Schools and clubs that teach programming want something pupils can build in an afternoon and then bring to life. They need a self-assembly kit for a small two-legged dancing robot in the shape of a frog, sold from a teaching catalogue. It must walk and turn on a smooth, level desk, dance, and follow or avoid an obstacle ahead, steered by a phone or its own program. Pupils should see how its joints work. They build it with hand tools and without soldering, and change cells without tools. One switch must stop all motion. It is used indoors, dry, at 10 to 35 °C.

The robot must take what the course already uses:
- an Arduino Nano, 43.2 x 17.8 mm, with two rows of 15 pins 15.24 mm apart
- an HC-SR04 distance module, 45.5 x 20.5 mm, with two 16 mm cans 26 mm apart
- an HC-06 four-pin Bluetooth module
- protected 18650 cells, up to 18.6 x 68 mm, charged outside the robot

The maker is a small kit firm with printers, a router, a laser, drills and an assembly bench. Outside firms mould, cast, turn, bend sheet metal and make circuit boards, and catalogue hardware is easily had.

| Need | Target or limit |
|---|---|
| Volume | 2,000 a year |
| Size standing straight, leads included | 150 wide, 120 deep, 200 mm high at most |
| Mass with cells | 400 g at most |
| Supply | 7.4 V nominal, about 4 W in walking |
| Running time | 4 h a charge |
| Torque each driven joint must bear | 0.18 N m |
| Stride | at least 30 mm |
| Flap of a lifted foot | 60° in 0.5 s |
| Three-pin ports left free | at least 10 |

---

**Standing on one foot**

A two-legged robot has to put its weight over one foot before it can move the other. Two ankles that roll sideways can do that, but they can't turn the robot. Adding knees makes six motors, and at 0.75 A stalled each they would ask 4.5 A of a small supply. I take four joints: each ankle rolls about a fore-and-aft axis, and each hip turns about an upright one. The robot leans over one foot, then swings the other side round the standing hip. With hips 55 mm apart and 25° of turn each way, the stride is 2 x 55 x sin 25° = 46 mm.

The hardest load is on the standing ankle. Upright, the weight lies midway between the hips, 27.5 mm from the ankle. At the 400 g limit that is 0.4 x 9.81 x 0.0275 = 0.108 N m, and at my estimate of 350 g it is 0.094. An MG90S servo stalls at 0.18 N m, turns at about 500°/s and weighs 13 g. Standard-size servos of some 40 g would bring the robot to 350 + 4 x 27 = 458 g, so four MG90S it is.

The foot reaches 16.75 mm inboard of the ankle and 34.25 mm outboard, so an upright robot with one foot lifted would fall inward. It has to lean. With the mass centre an estimated 45 mm above the ankle axis, 25° of lean brings it to 27.5 cos 25° − 45 sin 25° = 6 mm inboard, well over the foot. To get there, the other foot pushes off with its outer toe. That needs trying on a real desk.

**The hips decide the trunk**

The hip servos stand shaft down on the lower deck. Their cases leave 42.8 mm between them, and a holder for two cells side by side is 41 mm wide. It hangs there under the upper deck. Cells on top of the deck would sit under the circuit board and be trapped. Here they drop through a 38 x 74 mm opening in the lower deck and come out between the legs. Standoffs of 30 mm part the decks, which leaves 8.5 mm above the hip servos.

Each hip servo's shaft carries the trunk without a second bearing. This keeps the trunk low and simple, but play in the shaft lets a loaded leg tilt some degrees. I leave room for it. The gap between hip plate and lower deck is 5 mm, and low screw heads, 1.65 mm high at most, pass each other with 1.7 mm to spare. At 24 mm from the shaft that allows 4° of tilt, and the play has to be measured against it.

The cross horn lies under the hip plate, so the trunk's weight pulls on the horn's screws. Four 1.2 mm screws hold it. The pair 25 mm apart takes the turning torque, 0.18 / 0.025 = 7.2 N each. The pair 13 mm apart takes the trunk's roll, 0.094 / 0.013 = 7.2 N.

**Ankles held at both ends**

If the leg hung on the ankle horn alone, the robot's 3.4 N would act near the middle of the decks, about 15 mm behind the front leg plate, and bend the servo shaft with 0.05 N m. So a second leg plate turns on a pivot at the rear, 42 mm behind the front one. An M3 screw and lock nut clamp a 5 mm brass sleeve, 4 mm long, to the rear upright. The 3 mm leg plate turns on it with 0.5 mm of float each way.

At the front, the horn's 6.9 mm hub bears in a 7 mm hole. Hub and outer screw share the stall torque over 12.5 mm: 0.18 / 0.0125 = 14 N.

The ankle axis is 29 mm below the hip plate. The servo upright's far corner sweeps a radius of 24.9 mm, and the hip horn's arm begins at 27, so the foot can turn through the servo's whole travel under its own leg.

**Sheet that slots together**

The structure is 17 plates of ten shapes, or 34,000 plates a year. Moulding would need a tool for each shape, and printing that many is slow and clouds the view. Clear green acrylic, 3 mm thick and cut by laser, shows every joint and needs no tool. I choose extruded sheet, held to 2.85 to 3.15 mm, because cast sheet varies too much for 3.25 mm slots.

Upright plates meet flat ones with two tabs and one M3 screw, whose nut sits in a T-slot. Tabs are 2.7 mm long, so they stay below the surface of the thinnest sheet. Their inner roots have round nicks, since acrylic cracks from sharp corners. Tightened to 0.06 N m, a screw clamps with about 0.06 / (0.2 x 0.003) = 100 N. At stall a leg plate tries to tip about its edge with 0.18 / 0.0105 = 17 N. Solvent-free varnish locks the threads, because anaerobic lock crazes acrylic.

Small or fitted holes are finished after the laser. Hub holes are reamed and horn-screw holes drilled in one jig, pivot holes are reamed, and the face's sensor holes are drilled. The upper deck gets one countersink.

Each foot has two layers. The sole is held by adhesive film and has 8 mm holes round the screw heads, which stay off the desk and within reach. Foot plate and sole turn over to serve the other side.

**Boards, supply and leads**

An FR4 board of 57 x 54 mm, assembled outside, takes the Nano and the radio in sockets and brings out twelve digital and eight analogue ports. The distance module sits behind the face and looks out through the eyes.

Two 2.6 Ah cells in series hold 7.4 x 2.6 = 19 Wh. A 3 A converter gives 5 V. Four stalled servos take all of that, with 0.055 A more for sensor and radio, so a full stall overloads it and a larger converter is needed. The servos then draw 15 W, about 2.3 A from the cells at 90% efficiency, within the 2.6 A resettable fuse. With nearly flat cells, at 6 V, the draw is 15 / 0.9 / 6 = 2.8 A and a long stall can trip it. This stays open: with sensor, radio and Nano the fuse must hold 2.9 A at 35 °C and still guard the 3 A plug and switch. A transistor blocks reversed cells.

Spare servo lead is wound round the rear standoffs, and a tie holds each ankle lead there. The free loop below is about 102 mm against the 100 that both joints take at the ends of their travel. That margin is thin and has to be checked on the first build.

**Building it**

The upper deck comes first, with face, cell holder, board, cells and servo plugs, so that the robot can drive its own servos to the middle. Then hip servos go on the lower deck, legs on their splines, and ankle servos and feet on the legs. The ankle leads are tied, and the upper deck closes the trunk with four screws from above, just clear of the board's edge. A spline has 20 teeth, so a horn can sit up to 9° off. The program trims that out and loses as much travel at one end.

**Against the brief**

- Volume: suits laser cutting and bought parts; machine hours not costed, and to be worked out before release.
- Width: met, 123.5 mm across the toes.
- Depth: met, about 100 mm with leads.
- Height: met, about 174 mm to the top of the sensor's jumpers; the face ends at 150.
- Mass: met by estimate, 350 g; to be weighed.
- Supply: 7.4 V met. The 4 W is missed: four servos at 0.2 A, sensor and radio take 0.855 x 5 / 0.9 = 4.75 W and the Nano 0.15 W, together 4.9 W. The program must rest idle servos; to be tested.
- Running time: 19.2 / 4.9 = 3.9 h, just missed. It needs 18650 cells of at least 2.7 Ah or a lower walking current; to be tested.
- Joint torque: to be tested. The servo reaches 0.18 N m only at stall, with no margin. Screws bear it: 17 N against 100 N of clamping, and 14 N, or 7 MPa, on the nylon horn. Leg plates bend with under 1 MPa at the nut pocket; the nylon splines are to be tested. Walking asks about half.
- Stride: 46 mm by geometry; slip is to be tested.
- Flap: met, 60° takes 0.12 s unloaded.
- Free ports: met, 14, as the servos and sensor use six.
- Course modules and cells: met; each has its socket, mount or bed. Cells of 18.6 mm just fill the width of the lower deck's opening and have to be eased inward on the way out.
- Hand tools, no soldering: met, with screws, nuts, plugs and ties, and a board soldered outside.
- Cells changed without tools: the way out is clear; the force to tip a cell from its bed is to be tested.
- One switch: open. It cuts all four drives. With no brakes, the joints then go limp and the robot may slump; the buyer must be asked whether that counts as motion.
- Indoor use at 10 to 35 °C: servo heating to be tested.
- Walking, turning, dancing and an afternoon's build: to be tested.
- Obstacles and steering: sensor and radio are fitted; the control program isn't in the model yet and has to be written and tried.

Two more weak spots are still to be mended. The feet meet long before the hips reach their ends, so the program must limit the turn. Servo plugs have no key, though a reversed one still has 5 V in the middle; the board must mark the signal side.

design.py (build123d, millimetres) builds the pieces and their assembly, and ends with product, the parts list, where each made piece names the folder of its shop programs. Its other words: bodies: what moves as one, the first standing still; joins: how the copies of a body hold; joints: a tree, each at 0 in the pose drawn; cables: drawn only; order: each copy with the way it comes from, and how far; show: about six seconds of the product at work; yearly: how many are made in a year; spec: the ratings, loads, sizes and flows of such a product; drives: what moves each axis; balances: it walks, flies, swims or balances. Part 1 of 2:

FILE: design.py
"""Frog biped: a four-servo dancing robot kit of laser-cut green acrylic. Left and right are the robot's own; it faces -y."""
import math

from build123d import *


RIGHT_ANKLE, RIGHT_HIP, LEFT_HIP, LEFT_ANKLE = 20, -3, 30, 1
TRAVEL = 90  # of each servo, to either side of neutral
RIGHT, LEFT = -1, 1
SIDES = (RIGHT, LEFT)

# ---- Sheet and its joints
T, T_LIMIT = 3, 0.15  # extruded acrylic to ISO 7823-2, which holds 5%; cast sheet strays too far for the slots
PLAY = 0.25  # of a tab in its slot
TAB_L = T - 2 * T_LIMIT  # so that no tab lifts the sole or the holder off a thin sheet
M3_HOLE, M2_HOLE, M16_HOLE, M12_HOLE = 3.2, 2.2, 1.8, 1.25
NUT_POCKET_W, NUT_POCKET_H = 5.7, 2.6  # takes an ISO 4032 M3 nut
NUT_SEAT, STEM_DEPTH = 2.8, 7.8  # from the plate's shoulder
CORNER_R, INNER_R = 2, 0.25
LEAD_IN, RELIEF_R = 0.4, 0.4  # at the tip and the root of each tab
SUNK_HEAD, SINK_D = 6.72, 7  # an ISO 10642 M3 head, and its countersink

# ---- MG90S servo; heights from the seat of its flange, toward the shaft
SERVO_L, SERVO_W, SERVO_DEPTH = 22.6, 12.2, 21.5
SHAFT_OFFSET = 5.75  # from the middle of the case
FLANGE_L, FLANGE_T, FLANGE_SCREWS = 32.4, 2.5, 28
CASE_TOP, COVER_TOP, SPLINE_TOP = 4, 6.7, 11.3
SPLINE_D, SPLINE_ROOT, SPLINE_TEETH = 4.8, 4.4, 20
JOURNAL_D, JOURNAL_FOOT = 4.8, 1
LEAD_DEPTH = 18.5  # where the lead leaves the case
WINDOW_L, WINDOW_W = 23.1, 12.8
HORN_SEAT = 11  # the horn's face, with the spline home
HORN_T, HORN_RIM, HORN_RECESS = 2, 2.2, 0.9
HUB_HOLE, HUB_PLAY = 7, 0.1  # reamed in one jig with the horn's screw holes, so that the hub bears in its plate
HUB_D, HUB_L = HUB_HOLE - HUB_PLAY, 2.7
HORN_L, CROSS_L, HORN_ROOT_W, HORN_TIP_D = 18, 8.5, 6.5, 4  # the long and the short arms
HORN_HOLES = [4.5 + 2 * k for k in range(7)]
HORN_HOLE, LINK_HOLE = 0.95, 1.3  # pilots for 1.2 screws; the sixth hole is wider
# The screws are blunt, and have 1.8 of full thread in the horn: each pulls out at 160 N and strips at 0.05 N m
HORN_SCREW_D, HORN_SCREW_L = 1.2, 5
# At stall the hub and the outer screw share the ankle's torque over 12.5: 14 N, 7 MPa on the nylon
ANKLE_HORN_SCREWS = [(HORN_HOLES[k], 0) for k in (1, 4)]
# The long arms' pair takes the hip's torque and pitch; the short arms' pair takes the trunk's roll
HIP_HORN_SCREWS = [*((s * HORN_HOLES[4], 0) for s in SIDES), *((0, s * HORN_HOLES[1]) for s in SIDES)]

# ---- Skeleton, standing straight; y = 0 is the middle of the decks
HIP_X, HIP_Y = 27.5, SHAFT_OFFSET
ANKLE_Z = 24.5
LEG_L = 29  # ankle axis to hip plate
HIP_PLATE_Z = ANKLE_Z + LEG_L  # its underside, where the hip horn seats
LOWER_TOP = HIP_PLATE_Z + HORN_SEAT
LONG_POST, SHORT_POST, POST_AF = 30, 10, 4.7
UPPER_Z = LOWER_TOP + LONG_POST
UPPER_TOP = UPPER_Z + T
BOARD_Z = UPPER_TOP + SHORT_POST

# ---- Legs
LEG_W, LEG_SPAN, LEG_TAB = 21, 45, 4.5
HIP_PLATE_L, EAR_R = 52, 0.8
LEG_SCREW_Y = (LEG_SPAN - T) / 2
LEG_FRONT, LEG_REAR = HIP_Y - LEG_SPAN / 2, HIP_Y + LEG_SPAN / 2
# The ankle's rear pivot: a screw and lock nut clamp a washer and a plain sleeve to the upright, and the leg plate turns on the sleeve
SLEEVE_D, SLEEVE_L, PIVOT_HOLE = 5, 4, 5.1
WASHER_D, WASHER_T = 7, 0.5  # ISO 7089 M3
PIVOT_GAP = WASHER_T + (SLEEVE_L - T) / 2

# ---- Feet; x runs outward from the ankle axis
FOOT_TOP = 2 * T
UPRIGHT_W, UPRIGHT_ABOVE, UPRIGHT_TAB = 35, 10.5, 8.5
UPRIGHT_BACK = LEG_FRONT + HORN_SEAT
REAR_UPRIGHT_BACK = LEG_REAR - T - PIVOT_GAP
FOOT_SCREWS = [(SHAFT_OFFSET, UPRIGHT_BACK - T / 2), (0, REAR_UPRIGHT_BACK - T / 2)]
TOE_D, TOE_NECK, TOE_BLEND, WEB_R = 7.5, 2, 3, 1.5
TOES = [(-13, -41), (1.5, -40), (15.5, -39), (30.5, -38)]
WEBS = [(-6, -27.5), (9, -26), (22, -26)]  # the tips of the notches between the toes
FOOT_INNER, FOOT_OUTER = -15.5, 31.5  # the edges at the toes
HEEL, HEEL_R = (5.5, 21), 20  # centre and radius
SOLE_HOLE = 8  # clears a screw head

# ---- Decks
DECK_D, LOWER_FLATS = 92, 84
OPENING_W, OPENING_L, OPENING_R = 38, 74, 3  # the cells drop straight through it
POST_Y = 30.5
POSTS = [(s * HIP_X, y) for s in SIDES for y in (-POST_Y, POST_Y)]
KEYHOLE_X, KEYHOLE_D, KEYHOLE_W, KEYHOLE_END = 26, 9, 3.5, 43

# ---- Leads, and the tie that holds each ankle lead on a flat of its rear standoff
SERVO_WIRE, JUMPER_WIRE, BATTERY_WIRE = 1.1, 1.4, 1.5
TIE_W, TIE_T, TIE_LOCK, TIE_LOCK_H = 2.5, 1, 4.5, 3.2
TIE_Z, TIE_ANGLE = LOWER_TOP + 7.5, 30  # the flat that faces outward and aft

# ---- Face; heights from the upper deck
FACE_BACK = -33.5
LOBE_X, LOBE_R, LOBE_Z = 12.5, 15, 37.5
CHEEK_R, CHEEK_Z = 22, 19.5
CHIN_W, FACE_TAB_X, FACE_TAB = 45, 14, 10
EYE_Z, EYE_HOLE = 38, 16.5
NOSE_L, NOSE_W = 11.2, 4.6
MOUTH_X, MOUTH_Z, MOUTH_END = 17, 18.3, 1.5
UPPER_LIP_Z, UPPER_LIP_R, LOWER_LIP_Z, LOWER_LIP_R = 13.3, 14, 9.3, 12

# ---- HC-SR04 sensor
SENSOR_L, SENSOR_W, PCB_T = 45.5, 20.5, 1.6
SENSOR_SCREWS_X, SENSOR_SCREWS_Y = 42.5, 17.5
SENSOR_SCREWS = [(i * SENSOR_SCREWS_X / 2, j * SENSOR_SCREWS_Y / 2) for i in (-1, 1) for j in (-1, 1)]
CAN_PITCH, CAN_D, CAN_H, CAN_BORE = 26, 16, 12, 12.6
GRILLE_T, GRILLE_DEPTH = 0.4, 1
CRYSTAL_L, CRYSTAL_W, CRYSTAL_H, CRYSTAL_Y = 10.2, 3.8, 3.5, -7.5
SENSOR_PIN_BACK, SENSOR_PLUG_Y = 5.5, 9.2

# ---- 2.54 mm headers and their plugs
PITCH, PIN, PIN_L, PIN_TAIL, PIN_HOLE = 2.54, 0.64, 6, 3, 1
HEADER_H, SOCKET_H, PLUG_H, PLUG_W = 2.5, 8.5, 14, 2.5
GRIP = 0.03  # of a socket's spring contact on its pin
CONTACT = PIN - GRIP

# ---- Expansion board
BOARD_W, BOARD_L, BOARD_R = 57, 54, 1.5
BOARD_TOP = BOARD_Z + PCB_T
BOARD_SCREWS = [(-25.5, -24), (-25.5, 24), (25.5, -19), (25.5, 9)]
NANO_X, NANO_PINS, NANO_ROWS = -6.5, 15, 15.24  # Arduino Nano footprint
NANO_L, NANO_W = 43.2, 17.8
USB_L, USB_W, USB_H, USB_OUT = 9, 7.7, 4, 1.5  # mini-B socket
DIGITAL_AT, DIGITAL_PORTS = (4, 17), 12  # D13 to D2 along x; signal, 5 V and ground along y
ANALOGUE_AT, ANALOGUE_PORTS = (12, -19), 8
RADIO_AT, I2C_AT, LOW_VOLT_AT = (23.3, 4), (23.3, -1), (23.3, -8.2)
SWITCH_AT, SWITCH_PITCH, SWITCH_HOLE = (-18.5, 16), 4.7, 1.5  # SS-12D10 slide switch
SWITCH_L, SWITCH_W, SWITCH_H = 12.7, 6.6, 6.4
INLET_AT, INLET_PITCH, INLET_HOLE = (-22.2, -15), 2, 0.8  # JST PA, 2.0 mm, side entry
INLET_L, INLET_W, INLET_H, INLET_BACK = 7.6, 6, 5.4, 1.3
INLET_PLUG_L, INLET_PLUG_W, INLET_PLUG_H, INLET_DEPTH = 7, 4.7, 3.8, 5
RADIO_W, RADIO_H = 15.5, 36.5
DAUGHTER_W, DAUGHTER_H, DAUGHTER_T = 13, 27, 0.8
SHIELD_W, SHIELD_H, SHIELD_T = 10.5, 17, 1.8
WRAP_FROM, WRAP_TO, WRAP_T = 4, 30, 0.2  # the radio's shrink sleeve

# ---- Holder for two 18650 cells; depths from its base
HOLDER_W, HOLDER_L, HOLDER_H, HOLDER_WALL = 41, 77, 19.5, 1.8
CELL_D, CELL_L = 18.4, 68  # an 18650 with its protection circuit
CELL_X, CELL_DEPTH = 9.7, 12
BED_D, LIP = 18.7, 0.45  # for cells to 18.6; the lip stands so far over an 18.4 cell, and its wing opens 0.3
WING_DEPTH, WING_SLIT, SLIT_FROM = 16, 2, 8  # each side wall is two spring wings, slit free of the end walls
CUT_DOWN_L, CUT_DOWN_FROM, HOLDER_BASE_W = 26, 6, 31  # no wing stands beside a hip servo
HOLDER_RECESS, EYELET_D, EYELET_BORE = 0.8, 4.2, 2.6
STUD_R, STUD_H, SPRING_R = 3, 1.5, 4.5  # of the contacts
DISC_D, DISC_T = 7, 0.5  # fish paper between each screw head and its cell
HOLDER_INSIDE = HOLDER_L / 2 - HOLDER_WALL
SPRING_L = 2 * HOLDER_INSIDE - STUD_H - CELL_L

# ---- Screws and nuts by thread: head diameter and height; across flats and height
PAN_HEADS = {1.2: (2.3, 0.65), 1.6: (3.2, 1.3), 2: (4, 1.6)}
BUTTON_HEAD, SMALL_M2_HEAD = (5.7, 1.65), (3.5, 1.3)
NUTS = {1.6: (3.2, 1.3), 2: (4, 1.6), 3: (5.5, 2.4)}

ON_BASE = (Align.CENTER, Align.CENTER, Align.MIN)
UNDER = (Align.CENTER, Align.CENTER, Align.MAX)
RISING = (Align.CENTER, Align.MIN)
HANGING = (Align.CENTER, Align.MAX)


def grid(columns, rows=1, at=(0, 0)):
    """Pin places of a 2.54 mm header, column by column."""
    return [(at[0] + (i - (columns - 1) / 2) * PITCH, at[1] + (j - (rows - 1) / 2) * PITCH) for i in range(columns) for j in range(rows)]


def port(number, row=1):
    """A pin of a digital port: row 0 is the signal, 1 is 5 V, 2 is ground."""
    return grid(DIGITAL_PORTS, 3, DIGITAL_AT)[(13 - number) * 3 + row]


def t_slot():
    """A screw's stem and its nut's pocket, running up from a shoulder at y = 0."""
    with BuildSketch(mode=Mode.PRIVATE) as slot:
        Rectangle(M3_HOLE, STEM_DEPTH, align=RISING)
        with Locations((0, NUT_SEAT)):
            RectangleRounded(NUT_POCKET_W, NUT_POCKET_H, INNER_R, align=RISING)
    return slot.sketch


def tabs(pitch, width):
    """Two tabs with lead-ins, hanging from a shoulder at y = 0."""
    with BuildSketch(mode=Mode.PRIVATE) as pair:
        with GridLocations(pitch, 0, 2, 1):
            Rectangle(width, TAB_L, align=HANGING)
        chamfer(pair.vertices().group_by(Axis.Y)[0], LEAD_IN)
    return pair.sketch


def reliefs(pitch, width):
    """Round nicks in the shoulder at the tabs' inner roots, where acrylic would crack."""
    with BuildSketch(mode=Mode.PRIVATE) as nicks:
        with GridLocations(pitch - width - 2 * RELIEF_R, 0, 2, 1):
            Circle(RELIEF_R)
    return nicks.sketch


def servo_cutout():
    """Window and screw holes for an MG90S, long in x."""
    with BuildSketch(mode=Mode.PRIVATE) as cutout:
        RectangleRounded(WINDOW_L, WINDOW_W, 2 * INNER_R)
        with GridLocations(FLANGE_SCREWS, 0, 2, 1):
            Circle(M2_HOLE / 2)
    return cutout.sketch


def foot_outline():
    """A left foot from above: a round heel and four webbed toes with round pads."""
    with BuildSketch(mode=Mode.PRIVATE) as foot:
        inner, outer = (FOOT_INNER, TOES[0][1]), (FOOT_OUTER, TOES[-1][1])
        front = [inner]
        for (x0, y0), web, (x1, y1) in zip(TOES, WEBS, TOES[1:]):
            front += [(x0 + TOE_NECK / 2, y0), web, (x1 - TOE_NECK / 2, y1)]
        flanks = []
        for corner, way in ((outer, 1), (inner, -1)):
            reach = Vector(corner) - Vector(HEEL)
            angle = math.atan2(reach.Y, reach.X) + way * math.acos(HEEL_R / reach.length)
            flanks.append((HEEL[0] + HEEL_R * math.cos(angle), HEEL[1] + HEEL_R * math.sin(angle)))
        with BuildLine():
            Polyline(flanks[1], *front, outer, flanks[0])
            ThreePointArc(flanks[0], (HEEL[0], HEEL[1] + HEEL_R), flanks[1])
        make_face()
        with Locations(*TOES):
            Circle(TOE_D / 2)
        fillet([v for v in foot.vertices() if any(math.dist((v.X, v.Y), toe) < TOE_D and v.Y > toe[1] + 1 for toe in TOES)], TOE_BLEND)
        fillet([v for v in foot.vertices() if any(math.dist((v.X, v.Y), web) < 0.1 for web in WEBS)], WEB_R)
    return foot.sketch


def leg_outline():
    """A leg plate about its ankle axis: round below, two tabs and a T-slot above."""
    with BuildSketch(mode=Mode.PRIVATE) as leg:
        Circle(LEG_W / 2)
        Rectangle(LEG_W, LEG_L, align=RISING)
        with Locations((0, LEG_L)):
            add(tabs(LEG_W - LEG_TAB, LEG_TAB), rotation=180)
            add(reliefs(LEG_W - LEG_TAB, LEG_TAB), mode=Mode.SUBTRACT)
            add(t_slot(), rotation=180, mode=Mode.SUBTRACT)
    return leg.sketch


# ======== Cut plates

def make_face_plate():
    with BuildPart() as face:
        with BuildSketch():
            with Locations((0, CHEEK_Z)), GridLocations(2 * LOBE_X, 0, 2, 1):
                Circle(CHEEK_R)
            with Locations((0, LOBE_Z)), GridLocations(2 * LOBE_X, 0, 2, 1):
                Circle(LOBE_R)
            Rectangle(CHIN_W, CHEEK_Z, align=RISING)
            Rectangle(4 * CHEEK_R, CHEEK_R, align=HANGING, mode=Mode.SUBTRACT)
            add(tabs(2 * FACE_TAB_X, FACE_TAB))
            add(reliefs(2 * FACE_TAB_X, FACE_TAB), mode=Mode.SUBTRACT)
            add(t_slot(), mode=Mode.SUBTRACT)
            # eyes and nose take the cans and the crystal of an HC-SR04
            with Locations((0, EYE_Z)), GridLocations(CAN_PITCH, 0, 2, 1):
                Circle(EYE_HOLE / 2, mode=Mode.SUBTRACT)
            with Locations((0, EYE_Z + CRYSTAL_Y)):
                SlotOverall(NOSE_L, NOSE_W, mode=Mode.SUBTRACT)
        extrude(amount=T)
        with BuildSketch():  # the smile
            with BuildLine():
                top, low = MOUTH_Z + MOUTH_END / 2, MOUTH_Z - MOUTH_END / 2
                FilletPolyline((-MOUTH_X, top), (0, UPPER_LIP_Z), (MOUTH_X, top), radius=UPPER_LIP_R)
                FilletPolyline((-MOUTH_X, low), (0, LOWER_LIP_Z), (MOUTH_X, low), radius=LOWER_LIP_R)
                for s in SIDES:
                    ThreePointArc((s * MOUTH_X, top), (s * (MOUTH_X + MOUTH_END / 2), MOUTH_Z), (s * MOUTH_X, low))
            make_face()
        extrude(amount=T, mode=Mode.SUBTRACT)
        with Locations(*[(x, EYE_Z + y, T) for x, y in SENSOR_SCREWS]):
            Hole(M16_HOLE / 2)
    return face.part


def make_upper_deck():
    with BuildPart() as deck:
        with BuildSketch():
            Circle(DECK_D / 2)
            with Locations(*POSTS, *BOARD_SCREWS, (-CELL_X, 0), (CELL_X, 0)):
                Circle(M3_HOLE / 2, mode=Mode.SUBTRACT)
            with Locations((0, FACE_BACK - T / 2)), GridLocations(2 * FACE_TAB_X, 0, 2, 1):
                RectangleRounded(FACE_TAB + PLAY, T + PLAY, INNER_R, mode=Mode.SUBTRACT)
            # a spare keyhole on each side; the leads pass round the deck's edge
            with GridLocations(2 * KEYHOLE_X, 0, 2, 1):
                Circle(KEYHOLE_D / 2, mode=Mode.SUBTRACT)
            with GridLocations(KEYHOLE_X + KEYHOLE_END, 0, 2, 1):
                SlotOverall(KEYHOLE_END - KEYHOLE_X, KEYHOLE_W, mode=Mode.SUBTRACT)
        extrude(amount=T)
        with Locations(Location((0, FACE_BACK - T / 2, 0), (180, 0, 0))):  # the face's screw lies just under the surface, above the holder
            CounterSinkHole(M3_HOLE / 2, SINK_D / 2, counter_sink_angle=90)
    return deck.part


def make_lower_deck():
    with BuildPart() as deck:
        with BuildSketch():
            Circle(DECK_D / 2)
            Rectangle(LOWER_FLATS, 2 * DECK_D, mode=Mode.INTERSECT)
            RectangleRounded(OPENING_W, OPENING_L, OPENING_R, mode=Mode.SUBTRACT)
            with GridLocations(2 * HIP_X, 0, 2, 1):
                add(servo_cutout(), rotation=90, mode=Mode.SUBTRACT)
            with Locations(*POSTS):
                Circle(M3_HOLE / 2, mode=Mode.SUBTRACT)
        extrude(amount=T)
    return deck.part


def make_hip_plate():
    with BuildPart() as plate:
        with BuildSketch():
            RectangleRounded(LEG_W, HIP_PLATE_L, EAR_R)
            with GridLocations(LEG_W, 2 * LEG_SCREW_Y, 2, 2):  # notches for the leg plates' tabs
                RectangleRounded(2 * LEG_TAB + PLAY, T + PLAY, INNER_R, mode=Mode.SUBTRACT)
            with GridLocations(0, 2 * LEG_SCREW_Y, 1, 2):
                Circle(M3_HOLE / 2, mode=Mode.SUBTRACT)
            Circle(HUB_HOLE / 2, mode=Mode.SUBTRACT)  # seats the horn's hub
        extrude(amount=T)
        with Locations(*[(across, along, T) for along, across in HIP_HORN_SCREWS]):
            Hole(M12_HOLE / 2)
    return plate.part


def make_front_leg():
    with BuildPart() as plate:
        with BuildSketch():
            add(leg_outline())
            Circle(HUB_HOLE / 2, mode=Mode.SUBTRACT)  # seats the horn's hub
        extrude(amount=T)
        with Locations(*[(across, along, T) for along, across in ANKLE_HORN_SCREWS]):
            Hole(M12_HOLE / 2)
    return plate.part


def make_rear_leg():
    with BuildPart() as plate:
        with BuildSketch():
            add(leg_outline())
            Circle(PIVOT_HOLE / 2, mode=Mode.SUBTRACT)  # turns on the pivot's sleeve
        extrude(amount=T)
    return plate.part


def make_servo_upright():
    height = ANKLE_Z - FOOT_TOP
    with BuildPart() as upright:
        with BuildSketch() as outline:
            Rectangle(UPRIGHT_W, height + UPRIGHT_ABOVE, align=RISING)
            fillet(outline.vertices().group_by(Axis.Y)[-1], CORNER_R)
            add(tabs(UPRIGHT_W - UPRIGHT_TAB, UPRIGHT_TAB))
            add(reliefs(UPRIGHT_W - UPRIGHT_TAB, UPRIGHT_TAB), mode=Mode.SUBTRACT)
            add(t_slot(), mode=Mode.SUBTRACT)
            with Locations((0, height)):
                add(servo_cutout(), mode=Mode.SUBTRACT)
        extrude(amount=T)
    return upright.part


def make_rear_upright():
    height = ANKLE_Z - FOOT_TOP
    with BuildPart() as upright:
        with BuildSketch():
            Rectangle(LEG_W, height, align=RISING)
            with Locations((0, height)):
                Circle(LEG_W / 2)
                Circle(M3_HOLE / 2, mode=Mode.SUBTRACT)  # for the M3 pivot screw
            add(tabs(LEG_W - LEG_TAB, LEG_TAB))
            add(reliefs(LEG_W - LEG_TAB, LEG_TAB), mode=Mode.SUBTRACT)
            add(t_slot(), mode=Mode.SUBTRACT)
        extrude(amount=T)
    return upright.part


def make_foot_plate():
    """Turned over, it serves the right foot."""
    with BuildPart() as plate:
        with BuildSketch():
            add(foot_outline())
            for screw, width, tab in zip(FOOT_SCREWS, (UPRIGHT_W, LEG_W), (UPRIGHT_TAB, LEG_TAB)):
                with Locations(screw):
                    Circle(M3_HOLE / 2, mode=Mode.SUBTRACT)
                    with GridLocations(width - tab, 0, 2, 1):
                        RectangleRounded(tab + PLAY, T + PLAY, INNER_R, mode=Mode.SUBTRACT)
        extrude(amount=T)
    return plate.part


def make_sole():
    """Turned over, it serves the right foot."""
    with BuildPart() as sole:
        with BuildSketch():
            add(foot_outline())
            with Locations(*FOOT_SCREWS):
                Circle(SOLE_HOLE / 2, mode=Mode.SUBTRACT)
        extrude(amount=T)
    return sole.part


# ======== Expansion board and what is plugged into it

NANO_SOCKETS = [(NANO_X, s * NANO_ROWS / 2) for s in (1, -1)]
INLET_PINS = [(INLET_AT[0], INLET_AT[1] + s * INLET_PITCH / 2) for s in (-1, 1)]  # plus, minus
SWITCH_PINS = [(SWITCH_AT[0] + k * SWITCH_PITCH, SWITCH_AT[1]) for k in (-1, 0, 1)]


def make_expansion_board():
    with BuildPart() as board:
        with BuildSketch():
            RectangleRounded(BOARD_W, BOARD_L, BOARD_R)
            with Locations(*BOARD_SCREWS):
                Circle(M3_HOLE / 2, mode=Mode.SUBTRACT)
            pins = [*(p for row in NANO_SOCKETS for p in grid(NANO_PINS, 1, row)), *grid(DIGITAL_PORTS, 3, DIGITAL_AT),
                    *grid(ANALOGUE_PORTS, 3, ANALOGUE_AT), *grid(4, 1, RADIO_AT), *grid(4, 1, I2C_AT), *grid(3, 2, LOW_VOLT_AT)]
            with Locations(*pins):
                Circle(PIN_HOLE / 2, mode=Mode.SUBTRACT)
            with Locations(*INLET_PINS):
                Circle(INLET_HOLE / 2, mode=Mode.SUBTRACT)
            with Locations(*SWITCH_PINS):
                Circle(SWITCH_HOLE / 2, mode=Mode.SUBTRACT)
        extrude(amount=PCB_T)
    return board.part


def pin_strip(columns, rows):
    """The body of a header, nicked between its pins."""
    with BuildSketch(mode=Mode.PRIVATE) as strip:
        Rectangle(columns * PITCH, rows * PITCH - 0.04)
        with GridLocations(PITCH, rows * PITCH, columns - 1, 2):
            Rectangle(0.5, 0.5, rotation=45, mode=Mode.SUBTRACT)
    return strip.sketch


def make_header(columns, rows):
    with BuildPart() as header:
        with BuildSketch():
            add(pin_strip(columns, rows))
        extrude(amount=HEADER_H)
        with BuildSketch(Plane.XY.offset(-PIN_TAIL)), Locations(*grid(columns, rows)):
            Rectangle(PIN, PIN)
        extrude(amount=PIN_TAIL + HEADER_H + PIN_L)
    return header.part


def make_socket(ways):
    with BuildPart() as socket:
        Box(ways * PITCH, PLUG_W, SOCKET_H, align=ON_BASE)
        with BuildSketch(), Locations(*grid(ways)):
            Rectangle(PIN, PIN)
        extrude(amount=-PIN_TAIL)
        with BuildSketch(Plane.XY.offset(SOCKET_H)), Locations(*grid(ways)):
            Rectangle(CONTACT, CONTACT)
        extrude(amount=-PIN_L - 0.5, mode=Mode.SUBTRACT)
    return socket.part


def make_plug(ways):
    """A crimp housing, its mouth at z = 0 and its ways along y."""
    with BuildPart() as plug:
        Box(PLUG_W, ways * PITCH - 0.04, PLUG_H, align=ON_BASE)
        with BuildSketch(), Locations(*grid(1, ways)):
            Rectangle(CONTACT, CONTACT)
        extrude(amount=PIN_L + 1, mode=Mode.SUBTRACT)
        with Locations(*[(PLUG_W / 2, y, 5) for _, y in grid(1, ways)]):  # latch windows
            Box(0.6, 1.4, 3, mode=Mode.SUBTRACT)
    return plug.part


def make_power_switch():
    """Drawn switched on."""
    with BuildPart() as switch:
        Box(SWITCH_L, SWITCH_W, SWITCH_H, align=ON_BASE)
        with Locations((0, 0, SWITCH_H)):
            Box(7.4, 4, 0.6, align=UNDER, mode=Mode.SUBTRACT)
            with Locations((-1.7, 0, -0.6)):
                Box(3.8, 3.8, 5.6, align=ON_BASE)
        with GridLocations(SWITCH_PITCH, 0, 3, 1):
            Box(0.6, 1.2, PIN_TAIL, align=UNDER)
    return switch.part


def make_battery_socket():
    """JST S02B-PASK, its mouth toward -x."""
    with BuildPart() as socket:
        with Locations((INLET_BACK - INLET_L / 2, 0)):
            Box(INLET_L, INLET_W, INLET_H, align=ON_BASE)
        with BuildSketch(Plane.YZ.offset(INLET_BACK - INLET_L)):
            with Locations((0, INLET_H / 2)):
                Rectangle(INLET_PLUG_W, INLET_PLUG_H)
            with Locations((0, INLET_H)):  # keyway
                Rectangle(1.2, 2)
        extrude(amount=INLET_DEPTH, mode=Mode.SUBTRACT)
        with GridLocations(0, INLET_PITCH, 1, 2):
            Box(0.5, 0.5, PIN_TAIL, align=UNDER)
    return socket.part


def make_battery_plug():
    """JST PAP-02V, its nose at x = 0."""
    with BuildPart() as plug:
        with BuildSketch(Plane.YZ):
            Rectangle(INLET_PLUG_W + GRIP, INLET_PLUG_H + GRIP)
            with Locations((0, INLET_PLUG_H / 2)):  # key
                Rectangle(1, 1.2)
        extrude(amount=-INLET_PLUG_L)
        with Locations((0.4 - INLET_PLUG_L, 0)):  # grip
            Box(0.8, INLET_W, INLET_PLUG_H + 1)
    return plug.part


def make_nano():
    """Its pin strips stand on z = 0."""
    with BuildPart() as nano:
        with Locations((0, 0, HEADER_H)):
            Box(NANO_L, NANO_W, PCB_T, align=ON_BASE)
        with BuildSketch(), GridLocations(0, NANO_ROWS, 1, 2):
            add(pin_strip(NANO_PINS, 1))
        extrude(amount=HEADER_H)
        with BuildSketch(Plane.XY.offset(-PIN_L)), GridLocations(PITCH, NANO_ROWS, NANO_PINS, 2):
            Rectangle(PIN, PIN)
        extrude(amount=PIN_L + HEADER_H + PCB_T + 1.2)
        with Locations((0, 0, HEADER_H + PCB_T)):
            with Locations((-4, 0)):  # ATmega328P
                Box(7, 7, 1.2, rotation=(0, 0, 45), align=ON_BASE)
            with Locations((6, 0)):  # reset button
                Box(3.5, 6, 2, align=ON_BASE)
            with Locations((11.5, 0)), GridLocations(0, 2.2, 1, 4):  # lamps
                Box(2, 1.25, 0.8, align=ON_BASE)
            with Locations((NANO_L / 2 - PITCH, 0)):  # programming header
                Box(2 * PLUG_W, 3 * PITCH, HEADER_H, align=ON_BASE)
                with Locations(*grid(2, 3)):
                    Box(PIN, PIN, HEADER_H + PIN_L, align=ON_BASE)
    return nano.part


def make_usb_socket():
    with BuildPart() as usb:
        Box(USB_L, USB_W, USB_H, align=ON_BASE)
        with BuildSketch(Plane.YZ.offset(-USB_L / 2)), Locations((0, USB_H / 2)):
            Rectangle(USB_W - 0.8, USB_H - 0.8)
            Rectangle(USB_W - 2.8, 1, mode=Mode.SUBTRACT)
        extrude(amount=6, mode=Mode.SUBTRACT)
    return usb.part


def make_radio_carrier():
    """Upright on its four pins, the board behind them."""
    with BuildPart() as radio:
        Box(4 * PITCH, PLUG_W, HEADER_H, align=ON_BASE)
        with Locations(*grid(4)):
            Box(PIN, PIN, PIN_L, align=UNDER)
        with Locations((0, (PLUG_W + PCB_T) / 2)):
            Box(RADIO_W, PCB_T, RADIO_H, align=ON_BASE)
        with Locations((0, PLUG_W / 2 - 0.5, 6)), GridLocations(4.5, 0, 3, 1):  # regulator and level shifters
            Box(2.9, 1, 1.6)
    return radio.part


def make_radio_daughter():
    with BuildPart() as daughter:
        Box(DAUGHTER_W, DAUGHTER_H, DAUGHTER_T, align=ON_BASE)
        with Locations((0, -3.5, DAUGHTER_T)), GridLocations(DAUGHTER_W, 1.5, 2, 13):  # castellations
            Hole(0.35)
    return daughter.part


def make_radio_shield():
    with BuildPart() as shield:
        with BuildSketch():
            RectangleRounded(SHIELD_W, SHIELD_H, 0.6)
        extrude(amount=SHIELD_T)
        fillet(shield.edges().group_by(Axis.Z)[-1], 0.3)
    return shield.part


def make_radio_sleeve():
    """Clear tube, shrunk over the carrier and the shield; the antenna stands out of it."""
    front = PLUG_W / 2
    half = [(RADIO_W / 2, front + PCB_T), (RADIO_W / 2, front), (SHIELD_W / 2, front - DAUGHTER_T - SHIELD_T)]
    with BuildPart() as sleeve:
        with BuildSketch(Plane.XY.offset(WRAP_FROM)):
            inside = Polygon(*half[::-1], *((-x, y) for x, y in half), align=None)
            offset(amount=WRAP_T)
            add(inside, mode=Mode.SUBTRACT)
        extrude(amount=WRAP_TO - WRAP_FROM)
    return sleeve.part


# ======== Sensor; its front lies at z = 0

def make_sensor_board():
    with BuildPart() as board:
        with BuildSketch():
            Rectangle(SENSOR_L, SENSOR_W)
            with Locations(*SENSOR_SCREWS):
                Circle(M16_HOLE / 2, mode=Mode.SUBTRACT)
        extrude(amount=-PCB_T)
        with Locations((0, 0, -PCB_T)):
            with GridLocations(14, 0, 3, 1):  # driver, timer and amplifier
                Box(4, 9, 1.5, align=UNDER)
            with Locations((0, SENSOR_PLUG_Y - 0.6)):
                Box(4 * PITCH, PLUG_W, HEADER_H, align=UNDER)
        with Locations(*grid(4, 1, (0, SENSOR_PLUG_Y - PIN / 2))):  # angled pins
            Box(PIN, PIN, SENSOR_PIN_BACK, align=UNDER)
            with Locations((0, PIN_L / 2, -SENSOR_PIN_BACK)):
                Box(PIN, PIN_L + PIN, PIN)
    return board.part


def make_transducer():
    with BuildPart() as can:
        Cylinder(CAN_D / 2, CAN_H, align=ON_BASE)
        chamfer(can.edges().filter_by(GeomType.CIRCLE).sort_by(Axis.Z)[-1], 0.4)
        with Locations((0, 0, CAN_H)):
            CounterBoreHole(CAN_BORE / 2 - 0.3, CAN_BORE / 2, GRILLE_DEPTH + GRILLE_T, depth=6)
        with Locations((0, 0, CAN_H - 6)):  # the cone that sounds
            Cone(1.5, 3.5, 3, align=ON_BASE)
    return can.part


def make_grille():
    with BuildPart() as grille:
        with BuildSketch():
            Circle(CAN_BORE / 2)
            with Locations(*[p for p in GridLocations(1.1, 1.1, 9, 9).local_locations if p.position.length < 5]):
                Rectangle(0.6, 0.6, mode=Mode.SUBTRACT)
        extrude(amount=GRILLE_T)
    return grille.part


def make_crystal():
    with BuildPart() as crystal:
        with BuildSketch():
            SlotOverall(CRYSTAL_L, CRYSTAL_W)
        extrude(amount=CRYSTAL_H)
        fillet(crystal.edges().group_by(Axis.Z)[-1], 0.4)
    return crystal.part


# ======== Servo and horns

def spline():
    """The 20-tooth, 4.8 mm output spline of an MG90S."""
    with BuildSketch(mode=Mode.PRIVATE) as teeth:
        Polygon(*[Vector((SPLINE_ROOT if k % 2 else SPLINE_D) / 2, 0).rotate(Axis.Z, k * 180 / SPLINE_TEETH) for k in range(2 * SPLINE_TEETH)], align=None)
    return teeth.sketch


def make_servo_case():
    with BuildPart() as case:
        with BuildSketch(Plane.XY.offset(-SERVO_DEPTH)), Locations((SHAFT_OFFSET, 0)):
            RectangleRounded(SERVO_L, SERVO_W, 0.8)
        extrude(amount=SERVO_DEPTH + CASE_TOP)
        fillet(case.edges().group_by(Axis.Z)[0] + case.edges().group_by(Axis.Z)[-1], 0.4)
        with BuildSketch(Plane.XY.offset(-LEAD_DEPTH + 1), Plane.XY.offset(-FLANGE_T - 2)), Locations((SHAFT_OFFSET, 0)):  # seams of the three shells
            Rectangle(SERVO_L + 1, SERVO_W + 1)
            RectangleRounded(SERVO_L - 0.4, SERVO_W - 0.4, 0.6, mode=Mode.SUBTRACT)
        extrude(amount=0.25, mode=Mode.SUBTRACT)
        with BuildSketch(), Locations((SHAFT_OFFSET, 0)):
            RectangleRounded(FLANGE_L, SERVO_W, 0.8)
            with GridLocations(FLANGE_SCREWS, 0, 2, 1):
                Circle(M2_HOLE / 2, mode=Mode.SUBTRACT)
            with GridLocations(FLANGE_L, 0, 2, 1):
                Rectangle(FLANGE_L - FLANGE_SCREWS, 1.1, mode=Mode.SUBTRACT)
        extrude(amount=-FLANGE_T)
        with BuildSketch(Plane.XY.offset(CASE_TOP - 1)):  # gear cover
            Circle(SERVO_L / 2 - SHAFT_OFFSET - 0.1)
            with Locations((SHAFT_OFFSET, 0)):
                Circle(2.8)
        extrude(amount=COVER_TOP - CASE_TOP + 1)
        with Locations((0, 0, COVER_TOP)):
            Hole(JOURNAL_D / 2 + 0.05, depth=COVER_TOP - JOURNAL_FOOT)
        with Locations((SHAFT_OFFSET, 0, -SERVO_DEPTH)), GridLocations(SERVO_L - 3.6, SERVO_W - 3.6, 2, 2):  # the case screws in their wells
            Cylinder(1.2, 0.8, align=ON_BASE, mode=Mode.SUBTRACT)
            with Locations((0, 0, 0.2)):
                Cylinder(1, 0.6, align=ON_BASE)
                for turn in (0, 90):
                    Box(1.3, 0.3, 0.4, rotation=(0, 0, turn), align=ON_BASE, mode=Mode.SUBTRACT)
        with Locations((SHAFT_OFFSET - SERVO_L / 2, 0, -LEAD_DEPTH)):  # mouth for the lead
            Box(1, 3 * SERVO_WIRE + 0.4, SERVO_WIRE + 0.4, mode=Mode.SUBTRACT)
    return case.part


def make_servo_output():
    with BuildPart() as output:
        with Locations((0, 0, JOURNAL_FOOT)):
            Cylinder(JOURNAL_D / 2, COVER_TOP + 0.5 - JOURNAL_FOOT, align=ON_BASE)
        with BuildSketch(Plane.XY.offset(COVER_TOP + 0.5)):
            add(spline())
        extrude(amount=SPLINE_TOP - COVER_TOP - 0.5)
        with Locations((0, 0, SPLINE_TOP)):
            Hole(1, depth=5)
    return output.part


def horn_arm(length):
    """A tapered arm along +x, with its row of holes."""
    tip = length - HORN_TIP_D / 2
    with BuildSketch(mode=Mode.PRIVATE) as arm:
        Polygon((0, -HORN_ROOT_W / 2), (tip, -HORN_TIP_D / 2), (tip, HORN_TIP_D / 2), (0, HORN_ROOT_W / 2), align=None)
        with Locations((tip, 0)):
            Circle(HORN_TIP_D / 2)
        for x in (x for x in HORN_HOLES if x < length - 1):
            with Locations((x, 0)):
                Circle((LINK_HOLE if x == HORN_HOLES[5] else HORN_HOLE) / 2, mode=Mode.SUBTRACT)
    return arm.sketch


def make_horn(arms):
    """The arms, by their lengths, lie evenly round on z = 0, and the hub reaches back through the plate."""
    with BuildPart() as horn:
        with BuildSketch():
            for k, length in enumerate(arms):
                add(horn_arm(length), rotation=360 * k / len(arms))
        extrude(amount=HORN_T)
        with Locations((0, 0, -HUB_L)):
            Cylinder(HUB_D / 2, HUB_L + HORN_RIM, align=ON_BASE)
        chamfer(horn.edges().group_by(Axis.Z)[0], LEAD_IN)
        with Locations((0, 0, -HUB_L)):
            Cone(SPLINE_D / 2 + 0.3, SPLINE_ROOT / 2 - 0.1, 0.6, align=ON_BASE, mode=Mode.SUBTRACT)
        with BuildSketch(Plane.XY.offset(-HUB_L)):
            add(spline())
        extrude(amount=HUB_L + SPLINE_TOP - HORN_SEAT, mode=Mode.SUBTRACT)
        with Locations((0, 0, HORN_RIM)):
            CounterBoreHole(M2_HOLE / 2, 2.3, HORN_RECESS)
    return horn.part


# ======== Supply

def make_cell_holder():
    """Its base lies at z = 0, and it opens downward.

    A cell is taken out from between the legs: a fingertip on its plus end presses it back on its spring and tips it past one wing, with under 10 N.
    """
    mouth = (BED_D + CELL_D) / 2 - LIP
    with BuildPart() as holder:
        with BuildSketch(Plane.XZ) as section:
            Rectangle(HOLDER_W, HOLDER_H, align=HANGING)
            fillet(section.vertices().group_by(Axis.Y)[0], 5)
            fillet(section.vertices().group_by(Axis.Y)[-1], 2)
        extrude(amount=HOLDER_L / 2, both=True)
        fillet(holder.edges().group_by(Axis.Y)[0] + holder.edges().group_by(Axis.Y)[-1], 1.2)
        Box(2 * HOLDER_W, 2 * HOLDER_INSIDE, 2 * HOLDER_H, mode=Mode.SUBTRACT)
        with BuildSketch(Plane.XZ):  # two troughs between the end walls, each with a lip on its outer side
            Rectangle(HOLDER_BASE_W, WING_DEPTH, align=HANGING)
            with Locations((0, -CELL_DEPTH)), GridLocations(2 * CELL_X, 0, 2, 1):
                Circle(HOLDER_W / 2 - CELL_X)
            Rectangle(2 * HOLDER_W, WING_DEPTH, align=HANGING, mode=Mode.INTERSECT)
            with Locations((0, -CELL_DEPTH)):
                with GridLocations(2 * CELL_X, 0, 2, 1):
                    Circle(BED_D / 2, mode=Mode.SUBTRACT)
                with GridLocations(2 * CELL_X - BED_D + mouth, 0, 2, 1):
                    Rectangle(mouth, HOLDER_H, align=HANGING, mode=Mode.SUBTRACT)
        extrude(amount=HOLDER_INSIDE, both=True)
        with Locations((0, 0, 5 - CELL_DEPTH)), GridLocations(0, 2 * HOLDER_INSIDE - 6, 1, 2):  # the middle rib stops short of the contacts
            Box(2 * CELL_X, 6, HOLDER_H, align=UNDER, mode=Mode.SUBTRACT)
        with BuildSketch(Plane.YZ):  # the cut-down and the slits that free the wings
            with Locations((0, -CUT_DOWN_FROM)):
                RectangleRounded(CUT_DOWN_L, HOLDER_H, 4, align=HANGING)
            with Locations((0, -SLIT_FROM)), GridLocations(2 * HOLDER_INSIDE - WING_SLIT, 0, 2, 1):
                Rectangle(WING_SLIT, HOLDER_H, align=HANGING)
        extrude(amount=HOLDER_W, both=True, mode=Mode.SUBTRACT)
        for way in SIDES:
            with Locations(Plane((0, way * HOLDER_L / 2, -CELL_DEPTH), x_dir=(1, 0, 0), z_dir=(0, way, 0))), GridLocations(2 * CELL_X, 0, 2, 1):
                CounterBoreHole(EYELET_BORE / 2, 4, HOLDER_RECESS, depth=HOLDER_WALL)
        with Locations((0, -HOLDER_L / 2, -9)):  # slot for the link between the cells
            Box(1.5, 2 * HOLDER_WALL + 1, 7.5, mode=Mode.SUBTRACT)
        with Locations(Location((0, 0, -HOLDER_WALL), (180, 0, 0))), GridLocations(2 * CELL_X, 0, 2, 1):
            Cylinder(SINK_D / 2 + 0.2, 2, align=ON_BASE, mode=Mode.SUBTRACT)
            CounterSinkHole(M3_HOLE / 2, SUNK_HEAD / 2, counter_sink_angle=90)
    return holder.part


def make_plus_contact():
    """An eyelet through the holder's end wall, whose inside lies at z = 0."""
    wall = HOLDER_WALL - HOLDER_RECESS
    with BuildPart() as eyelet:
        Cylinder(STUD_R, STUD_H, align=ON_BASE)
        Cylinder(EYELET_BORE / 2, wall, align=UNDER)
        with Locations((0, 0, -wall)):
            Cylinder(EYELET_D / 2, 0.5, align=UNDER)
        Cylinder(EYELET_BORE / 2 - 0.25, 3, align=UNDER, mode=Mode.SUBTRACT)
    return eyelet.part


def make_minus_contact():
    with BuildPart() as spring:
        Cone(SPRING_R, 2.8, SPRING_L, align=ON_BASE)
        Cone(SPRING_R - 0.6, 2.2, SPRING_L, align=ON_BASE, mode=Mode.SUBTRACT)
        Cylinder(SPRING_R - 0.3, 0.5, align=ON_BASE)
        Cylinder(EYELET_BORE / 2 + 0.01, 0.6, align=UNDER)  # its end is seated in the wall
    return spring.part


def make_cell_link():
    """The strip that puts the cells in series, from the eyelet's rim to the spring's foot."""
    with BuildPart() as link:
        with BuildSketch():
            Rectangle(2 * CELL_X, 1.2)
            with Locations((-CELL_X, 0)):
                Circle(STUD_R, mode=Mode.SUBTRACT)
            with Locations((CELL_X, 0)):
                Circle(SPRING_R, mode=Mode.SUBTRACT)
        extrude(amount=0.4)
    return link.part


def make_insulating_disc():
    with BuildPart() as disc:
        Cylinder(DISC_D / 2, DISC_T, align=UNDER)
    return disc.part


def make_cell():
    with BuildPart() as cell:
        Cylinder(CELL_D / 2, CELL_L - 1.2, align=ON_BASE)
        chamfer(cell.edges().filter_by(GeomType.CIRCLE), 0.4)
        Cylinder(3.3, CELL_L, align=ON_BASE)
    return cell.part


# ======== Hardware

def cross_recess(top, across, depth):
    with BuildPart(mode=Mode.PRIVATE) as recess:
        for turn in (0, 90):
            with BuildSketch(Plane.XZ.rotated((0, 0, turn))):
                Polygon((-across / 2, top), (-across / 6, top - depth), (across / 6, top - depth), (across / 2, top), align=None)
            extrude(amount=across / 8, both=True)
    return recess.part


def make_pan_screw(d, length, head_size=None):
    head, high = head_size or PAN_HEADS[d]
    end = 0.12 * d
    with BuildPart() as screw:
        with BuildSketch(Plane.XZ):
            with BuildLine():
                Polyline((0.28 * head, high), (0, high), (0, -length), (d / 2 - end, -length), (d / 2, end - length), (d / 2, 0), (head / 2, 0), (head / 2, 0.4 * high))
                RadiusArc((head / 2, 0.4 * high), (0.28 * head, high), -0.3 * head)
            make_face()
        revolve(axis=Axis.Z)
        add(cross_recess(high, 0.54 * head, 0.6 * high), mode=Mode.SUBTRACT)
    return screw.part


def make_button_screw(length):
    """ISO 7380 M3, for the same 2 mm key as the countersunk screws."""
    head, high = BUTTON_HEAD
    with BuildPart() as screw:
        with BuildSketch(Plane.XZ):
            with BuildLine():
                Polyline((1.3, high), (0, high), (0, -length), (1.15, -length), (1.5, 0.35 - length), (1.5, 0), (head / 2, 0), (head / 2, 0.25))
                RadiusArc((head / 2, 0.25), (1.3, high), -3.5)
            make_face()
        revolve(axis=Axis.Z)
        with BuildSketch(Plane.XY.offset(high)):
            RegularPolygon(1, 6, major_radius=False)
        extrude(amount=-1.1, mode=Mode.SUBTRACT)
    return screw.part


def make_countersunk_screw():
    with BuildPart() as screw:
        with BuildSketch(Plane.XZ):
            Polygon((0, 0), (0, -10), (1.2, -10), (1.5, -9.7), (1.5, -1.86), (SUNK_HEAD / 2, 0), align=None)
        revolve(axis=Axis.Z)
        with BuildSketch():
            RegularPolygon(1, 6, major_radius=False)
        extrude(amount=-1.3, mode=Mode.SUBTRACT)
    return screw.part


def make_nut(d, collar=0):
    flats, high = NUTS[d]
    with BuildPart() as nut:
        with BuildSketch():
            RegularPolygon(flats / 2, 6, major_radius=False, rotation=30)
        extrude(amount=high)
        with BuildSketch(Plane.XZ):
            Polygon((0, 0), (0.49 * flats, 0), (0.6 * flats, 0.18 * high), (0.6 * flats, 0.82 * high), (0.49 * flats, high), (0, high), align=None)
        revolve(axis=Axis.Z, mode=Mode.INTERSECT)
        if collar:
            with Locations((0, 0, high)):
                Cone(2.6, 2.2, collar, align=ON_BASE)
        Hole(d / 2)
    return nut.part


def make_standoff(length):
    with BuildPart() as post:
        with BuildSketch():
            RegularPolygon(POST_AF / 2, 6, major_radius=False)
        extrude(amount=length)
        Cylinder(1.5, min(length / 2, 8), align=ON_BASE, mode=Mode.SUBTRACT)
        with Locations((0, 0, length)):
            Hole(1.5, depth=min(length / 2, 8))
    return post.part


def make_pivot_sleeve():
    with BuildPart() as sleeve:
        Cylinder(SLEEVE_D / 2, SLEEVE_L, align=ON_BASE)
        chamfer(sleeve.edges().filter_by(GeomType.CIRCLE), 0.2)
        Hole(M3_HOLE / 2)
    return sleeve.part


def make_pivot_washer():
    with BuildPart() as washer:
        Cylinder(WASHER_D / 2, WASHER_T, align=ON_BASE)
        Hole(M3_HOLE / 2)
    return washer.part


def make_cable_tie():
    """Drawn tight round a standoff on the z axis and a servo lead on its +x flat, with its tail cut off."""
    corner = POST_AF / math.sqrt(3)
    half = [(POST_AF / 2 + SERVO_WIRE, 1.5 * SERVO_WIRE), (0, corner), (-POST_AF / 2, corner / 2)]
    with BuildPart() as tie:
        with BuildSketch():
            inside = Polygon(*half, *((x, -y) for x, y in half[::-1]), align=None)
            offset(amount=TIE_T)
            add(inside, mode=Mode.SUBTRACT)
        extrude(amount=TIE_W / 2, both=True)
        with BuildSketch(), PolarLocations((POST_AF + TIE_LOCK_H) / 2, 1, start_angle=120):  # its lock
            RectangleRounded(TIE_LOCK_H, TIE_LOCK, 0.5)
        extrude(amount=TIE_LOCK / 2, both=True)
    return tie.part


# ======== Places

def turned(at, axis, angle):
    return Pos(*at) * Location((0, 0, 0), axis, angle) * Pos(*(-v for v in at))


def frame(origin, z_dir, x_dir=(1, 0, 0)):
    return Plane(origin, x_dir=x_dir, z_dir=z_dir).location


UP, DOWN, FORE, AFT = (0, 0, 1), (0, 0, -1), (0, -1, 0), (0, 1, 0)
FLIP = Rot(180, 0, 0)
ANKLE_AT = {s: (s * HIP_X, HIP_Y, ANKLE_Z) for s in SIDES}
HIP_AT = {s: (s * HIP_X, HIP_Y, LOWER_TOP) for s in SIDES}

FOOT, LEG = {RIGHT: Location()}, {RIGHT: turned(ANKLE_AT[RIGHT], FORE, RIGHT_ANKLE)}
TRUNK = LEG[RIGHT] * turned(HIP_AT[RIGHT], UP, RIGHT_HIP)
LEG[LEFT] = TRUNK * turned(HIP_AT[LEFT], UP, LEFT_HIP)
FOOT[LEFT] = LEG[LEFT] * turned(ANKLE_AT[LEFT], FORE, LEFT_ANKLE)

SOLES = [FOOT[s] * frame((s * HIP_X, 0, T * (s == RIGHT)), (0, 0, s), (s, 0, 0)) for s in SIDES]
ANKLE_SERVOS = [FOOT[s] * frame((s * HIP_X, UPRIGHT_BACK, ANKLE_Z), FORE, (s, 0, 0)) for s in SIDES]
HIP_SERVOS = [TRUNK * frame(HIP_AT[s], DOWN, FORE) for s in SIDES]
ANKLE_OUTPUTS = [LEG[s] * frame((s * HIP_X, UPRIGHT_BACK, ANKLE_Z), FORE, UP) for s in SIDES]
HIP_OUTPUTS = [LEG[s] * frame(HIP_AT[s], DOWN, FORE) for s in SIDES]
FLANGE_HOLES = [servo * Pos(SHAFT_OFFSET + way * FLANGE_SCREWS / 2, 0) for servo in ANKLE_SERVOS + HIP_SERVOS for way in (-1, 1)]
HORN_SCREWS = [output * Pos(x, y, HORN_SEAT - T) * FLIP for outputs, places in ((ANKLE_OUTPUTS, ANKLE_HORN_SCREWS), (HIP_OUTPUTS, HIP_HORN_SCREWS)) for output in outputs for x, y in places]
# T-slot joints: the origin on the shoulder, z into the slotted plate
FOOT_JOINTS = [FOOT[s] * Pos(s * (HIP_X + x), y, FOOT_TOP) for s in SIDES for x, y in FOOT_SCREWS]
LEG_JOINTS = [LEG[s] * frame((s * HIP_X, HIP_Y + y, HIP_PLATE_Z), DOWN) for s in SIDES for y in (-LEG_SCREW_Y, LEG_SCREW_Y)]
FACE_JOINT = TRUNK * Pos(0, FACE_BACK - T / 2, UPPER_TOP)
PIVOTS = [FOOT[s] * frame((s * HIP_X, REAR_UPRIGHT_BACK, ANKLE_Z), AFT) for s in SIDES]
TIE_WAY = {s: Vector(s, 0).rotate(Axis.Z, s * TIE_ANGLE) for s in SIDES}
TIES = [TRUNK * frame((s * HIP_X, POST_Y, TIE_Z), (0, 0, s), TIE_WAY[s]) for s in SIDES]
SENSOR = TRUNK * frame((0, FACE_BACK, UPPER_TOP + EYE_Z), FORE)
BOARD = TRUNK * Pos(0, 0, BOARD_TOP)
NANO = BOARD * Pos(NANO_X, 0, SOCKET_H)
RADIO = BOARD * Pos(*RADIO_AT, SOCKET_H)

DAUGHTER = RADIO * frame((0, PLUG_W / 2, RADIO_H - DAUGHTER_H / 2), FORE)
# the cells lie head to tail; z runs from the minus end wall to the plus end
BEDS = [TRUNK * frame((s * CELL_X, -s * HOLDER_INSIDE, UPPER_Z - CELL_DEPTH), (0, s, 0)) for s in SIDES]
INLET_FLOOR = INLET_AT[0] + INLET_BACK - INLET_L + INLET_DEPTH
SERVO_PORTS = {("ankle", RIGHT): 5, ("ankle", LEFT): 4, ("hip", RIGHT): 3, ("hip", LEFT): 2}
JUMPER_PINS = [port(7, 2), port(7, 0), port(6, 0), port(6, 1)]  # ground, echo, trigger, 5 V

if __name__ == "__main__":
    sole, foot_plate, servo_upright, rear_upright = make_sole(), make_foot_plate(), make_servo_upright(), make_rear_upright()
    front_leg, rear_leg, hip_plate = make_front_leg(), make_rear_leg(), make_hip_plate()
    servo_case, servo_output, ankle_horn, hip_horn = make_servo_case(), make_servo_output(), make_horn([HORN_L]), make_horn([HORN_L, CROSS_L] * 2)
    long_post, short_post, post_screw, joint_screw = make_standoff(LONG_POST), make_standoff(SHORT_POST), make_button_screw(6), make_button_screw(10)
    sunk_screw, pivot_screw, m3_nut, lock_nut = make_countersunk_screw(), make_button_screw(12), make_nut(3), make_nut(3, collar=1.6)
    servo_screw, servo_nut, spline_screw, horn_screw = make_pan_screw(2, 10, SMALL_M2_HEAD), make_nut(2), make_pan_screw(2, 4), make_pan_screw(HORN_SCREW_D, HORN_SCREW_L)
    pivot_sleeve, pivot_washer, cable_tie = make_pivot_sleeve(), make_pivot_washer(), make_cable_tie()
    sensor_screw, sensor_nut, transducer, grille = make_pan_screw(1.6, 10), make_nut(1.6), make_transducer(), make_grille()
    nano_socket, four_way, strip, servo_plug, jumper_plug = make_socket(NANO_PINS), make_socket(4), make_header(ANALOGUE_PORTS, 1), make_plug(3), make_plug(1)
    cell, plus_contact, minus_contact, disc = make_cell(), make_plus_contact(), make_minus_contact(), make_insulating_disc()
    assembly = Compound(children=[
        *[at * sole for at in SOLES],  # Sole
        *[at * Pos(0, 0, s * T) * foot_plate for at, s in zip(SOLES, SIDES)],  # Foot plate
        *[at * frame((0, T / 2, 0), FORE) * servo_upright for at in FOOT_JOINTS[0::2]],  # Servo upright
        *[at * frame((0, T / 2, 0), FORE) * rear_upright for at in FOOT_JOINTS[1::2]],  # Rear upright
        *[LEG[s] * frame((s * HIP_X, LEG_FRONT + T, ANKLE_Z), FORE) * front_leg for s in SIDES],  # Front leg plate
        *[LEG[s] * frame((s * HIP_X, LEG_REAR, ANKLE_Z), FORE) * rear_leg for s in SIDES],  # Rear leg plate
        *[LEG[s] * Pos(s * HIP_X, HIP_Y, HIP_PLATE_Z) * hip_plate for s in SIDES],  # Hip plate
        TRUNK * Pos(0, 0, LOWER_TOP - T) * make_lower_deck(),  # Lower deck-1
        TRUNK * Pos(0, 0, UPPER_Z) * make_upper_deck(),  # Upper deck-1
        TRUNK * frame((0, FACE_BACK, UPPER_TOP), FORE) * make_face_plate(),  # Face plate-1
        *[at * servo_case for at in ANKLE_SERVOS + HIP_SERVOS],  # Servo case
        *[at * servo_output for at in ANKLE_OUTPUTS + HIP_OUTPUTS],  # Servo output
        *[at * Pos(0, 0, HORN_SEAT) * ankle_horn for at in ANKLE_OUTPUTS],  # Ankle horn
        *[at * Pos(0, 0, HORN_SEAT) * hip_horn for at in HIP_OUTPUTS],  # Hip horn
        *[at * Pos(0, 0, HORN_SEAT + HORN_RIM - HORN_RECESS) * spline_screw for at in ANKLE_OUTPUTS + HIP_OUTPUTS],  # Spline screw
        *[at * horn_screw for at in HORN_SCREWS],  # Horn screw
        *[at * Pos(0, 0, T) * servo_screw for at in FLANGE_HOLES],  # Servo screw
        *[at * Pos(0, 0, -FLANGE_T) * FLIP * servo_nut for at in FLANGE_HOLES],  # Servo nut
        *[at * Pos(0, 0, -T) * FLIP * joint_screw for at in FOOT_JOINTS + LEG_JOINTS],  # Joint screw
        *[at * Pos(0, 0, NUT_SEAT) * m3_nut for at in [*FOOT_JOINTS, *LEG_JOINTS, FACE_JOINT]],  # Captive nut
        *[at * Pos(0, 0, -T) * FLIP * pivot_screw for at in PIVOTS],  # Pivot screw
        *[at * pivot_washer for at in PIVOTS],  # Pivot washer
        *[at * Pos(0, 0, WASHER_T) * pivot_sleeve for at in PIVOTS],  # Pivot sleeve
        *[at * Pos(0, 0, WASHER_T + SLEEVE_L) * lock_nut for at in PIVOTS],  # Pivot nut
        *[TRUNK * Pos(x, y, LOWER_TOP) * long_post for x, y in POSTS],  # Long standoff
        *[at * cable_tie for at in TIES],  # Cable tie
        *[TRUNK * Pos(x, y, UPPER_TOP) * short_post for x, y in BOARD_SCREWS],  # Short standoff
        *[TRUNK * Pos(x, y, UPPER_TOP) * post_screw for x, y in POSTS],  # Standoff screw
        *[TRUNK * Pos(x, y, UPPER_Z) * FLIP * post_screw for x, y in BOARD_SCREWS],  # Standoff screw
        *[TRUNK * Pos(x, y, BOARD_TOP) * post_screw for x, y in BOARD_SCREWS],  # Standoff screw
        *[TRUNK * Pos(x, y, LOWER_TOP - T) * FLIP * post_screw for x, y in POSTS],  # Standoff screw
        FACE_JOINT * Pos(0, 0, (SINK_D - SUNK_HEAD) / 2 - T) * FLIP * sunk_screw,  # Countersunk screw-1
        *[TRUNK * Pos(s * CELL_X, 0, UPPER_Z - HOLDER_WALL) * FLIP * sunk_screw for s in SIDES],  # Countersunk screw
        *[TRUNK * Pos(s * CELL_X, 0, UPPER_TOP) * m3_nut for s in SIDES],  # Holder nut
        *[TRUNK * Pos(s * CELL_X, 0, UPPER_Z - HOLDER_WALL) * disc for s in SIDES],  # Insulating disc
        TRUNK * Pos(0, 0, UPPER_Z) * make_cell_holder(),  # Cell holder-1
        *[at * minus_contact for at in BEDS],  # Minus contact
        *[at * Pos(0, 0, 2 * HOLDER_INSIDE) * FLIP * plus_contact for at in BEDS],  # Plus contact
        TRUNK * frame((0, -HOLDER_INSIDE, UPPER_Z - CELL_DEPTH), AFT) * make_cell_link(),  # Cell link-1
        *[at * Pos(0, 0, SPRING_L) * cell for at in BEDS],  # Cell
        SENSOR * make_sensor_board(),  # Sensor board-1
        *[SENSOR * Pos(s * CAN_PITCH / 2, 0) * transducer for s in SIDES],  # Transducer
        *[SENSOR * Pos(s * CAN_PITCH / 2, 0, CAN_H - GRILLE_DEPTH - GRILLE_T) * grille for s in SIDES],  # Transducer grille
        SENSOR * Pos(0, CRYSTAL_Y) * make_crystal(),  # Sensor crystal-1
        *[SENSOR * Pos(x, y, T) * sensor_screw for x, y in SENSOR_SCREWS],  # Sensor screw
        *[SENSOR * Pos(x, y, -PCB_T) * FLIP * sensor_nut for x, y in SENSOR_SCREWS],  # Sensor nut
        TRUNK * Pos(0, 0, BOARD_Z) * make_expansion_board(),  # Expansion board-1
        *[BOARD * Pos(x, y) * nano_socket for x, y in NANO_SOCKETS],  # Nano socket
        *[BOARD * Pos(x, y) * four_way for x, y in (RADIO_AT, I2C_AT)],  # Module socket
        BOARD * Pos(*DIGITAL_AT) * make_header(DIGITAL_PORTS, 3),  # Digital header-1
        BOARD * Pos(*ANALOGUE_AT) * Pos(0, -PITCH) * strip,  # Signal strip-1
        BOARD * Pos(*ANALOGUE_AT) * strip,  # Supply strip-1
        BOARD * Pos(*ANALOGUE_AT) * Pos(0, PITCH) * strip,  # Ground strip-1
        BOARD * Pos(*LOW_VOLT_AT) * make_header(3, 2),  # Low-voltage header-1
        BOARD * Pos(*SWITCH_AT) * make_power_switch(),  # Power switch-1
        BOARD * Pos(*INLET_AT) * make_battery_socket(),  # Battery socket-1
        BOARD * Pos(INLET_FLOOR, INLET_AT[1], INLET_H / 2) * make_battery_plug(),  # Battery plug-1
        NANO * make_nano(),  # Nano-1
        NANO * Pos((USB_L - NANO_L) / 2 - USB_OUT, 0, HEADER_H + PCB_T) * make_usb_socket(),  # USB socket-1
        RADIO * make_radio_carrier(),  # Radio carrier-1
        DAUGHTER * make_radio_daughter(),  # Radio board-1
        DAUGHTER * Pos(0, -3, DAUGHTER_T) * make_radio_shield(),  # Radio shield-1
        RADIO * make_radio_sleeve(),  # Radio sleeve-1
        *[BOARD * Pos(*port(n), HEADER_H) * servo_plug for n in SERVO_PORTS.values()],  # Servo plug
        *[SENSOR * frame((x, y, -SENSOR_PIN_BACK), (0, 1, 0), (0, 0, -1)) * jumper_plug for x, y in grid(4, 1, (0, SENSOR_PLUG_Y))],  # Jumper plug
        *[BOARD * Pos(x, y, HEADER_H) * jumper_plug for x, y in JUMPER_PINS],  # Jumper plug
    ])

# ======== Product

def copies(name, *numbers):
    return [f"{name}-{n}" for n in numbers]


def span(name, first, last):
    return copies(name, *range(first, last + 1))


def place(link, point):
    return [round(v, 3) for v in (link * Pos(*point)).position]


def way(link, direction):
    return [round(v, 5) for v in (link * Pos(*direction)).position - link.position]


NUMBER, WORD = {RIGHT: 1, LEFT: 2}, {RIGHT: "right", LEFT: "left"}


def foot_copies(k):
    pair = (2 * k - 1, 2 * k)
    return [*(f"{name}-{k}" for name in ("Sole", "Foot plate", "Servo upright", "Rear upright", "Servo case", "Pivot screw", "Pivot washer", "Pivot sleeve", "Pivot nut")),
            *(c for name in ("Servo screw", "Servo nut", "Joint screw", "Captive nut") for c in copies(name, *pair))]
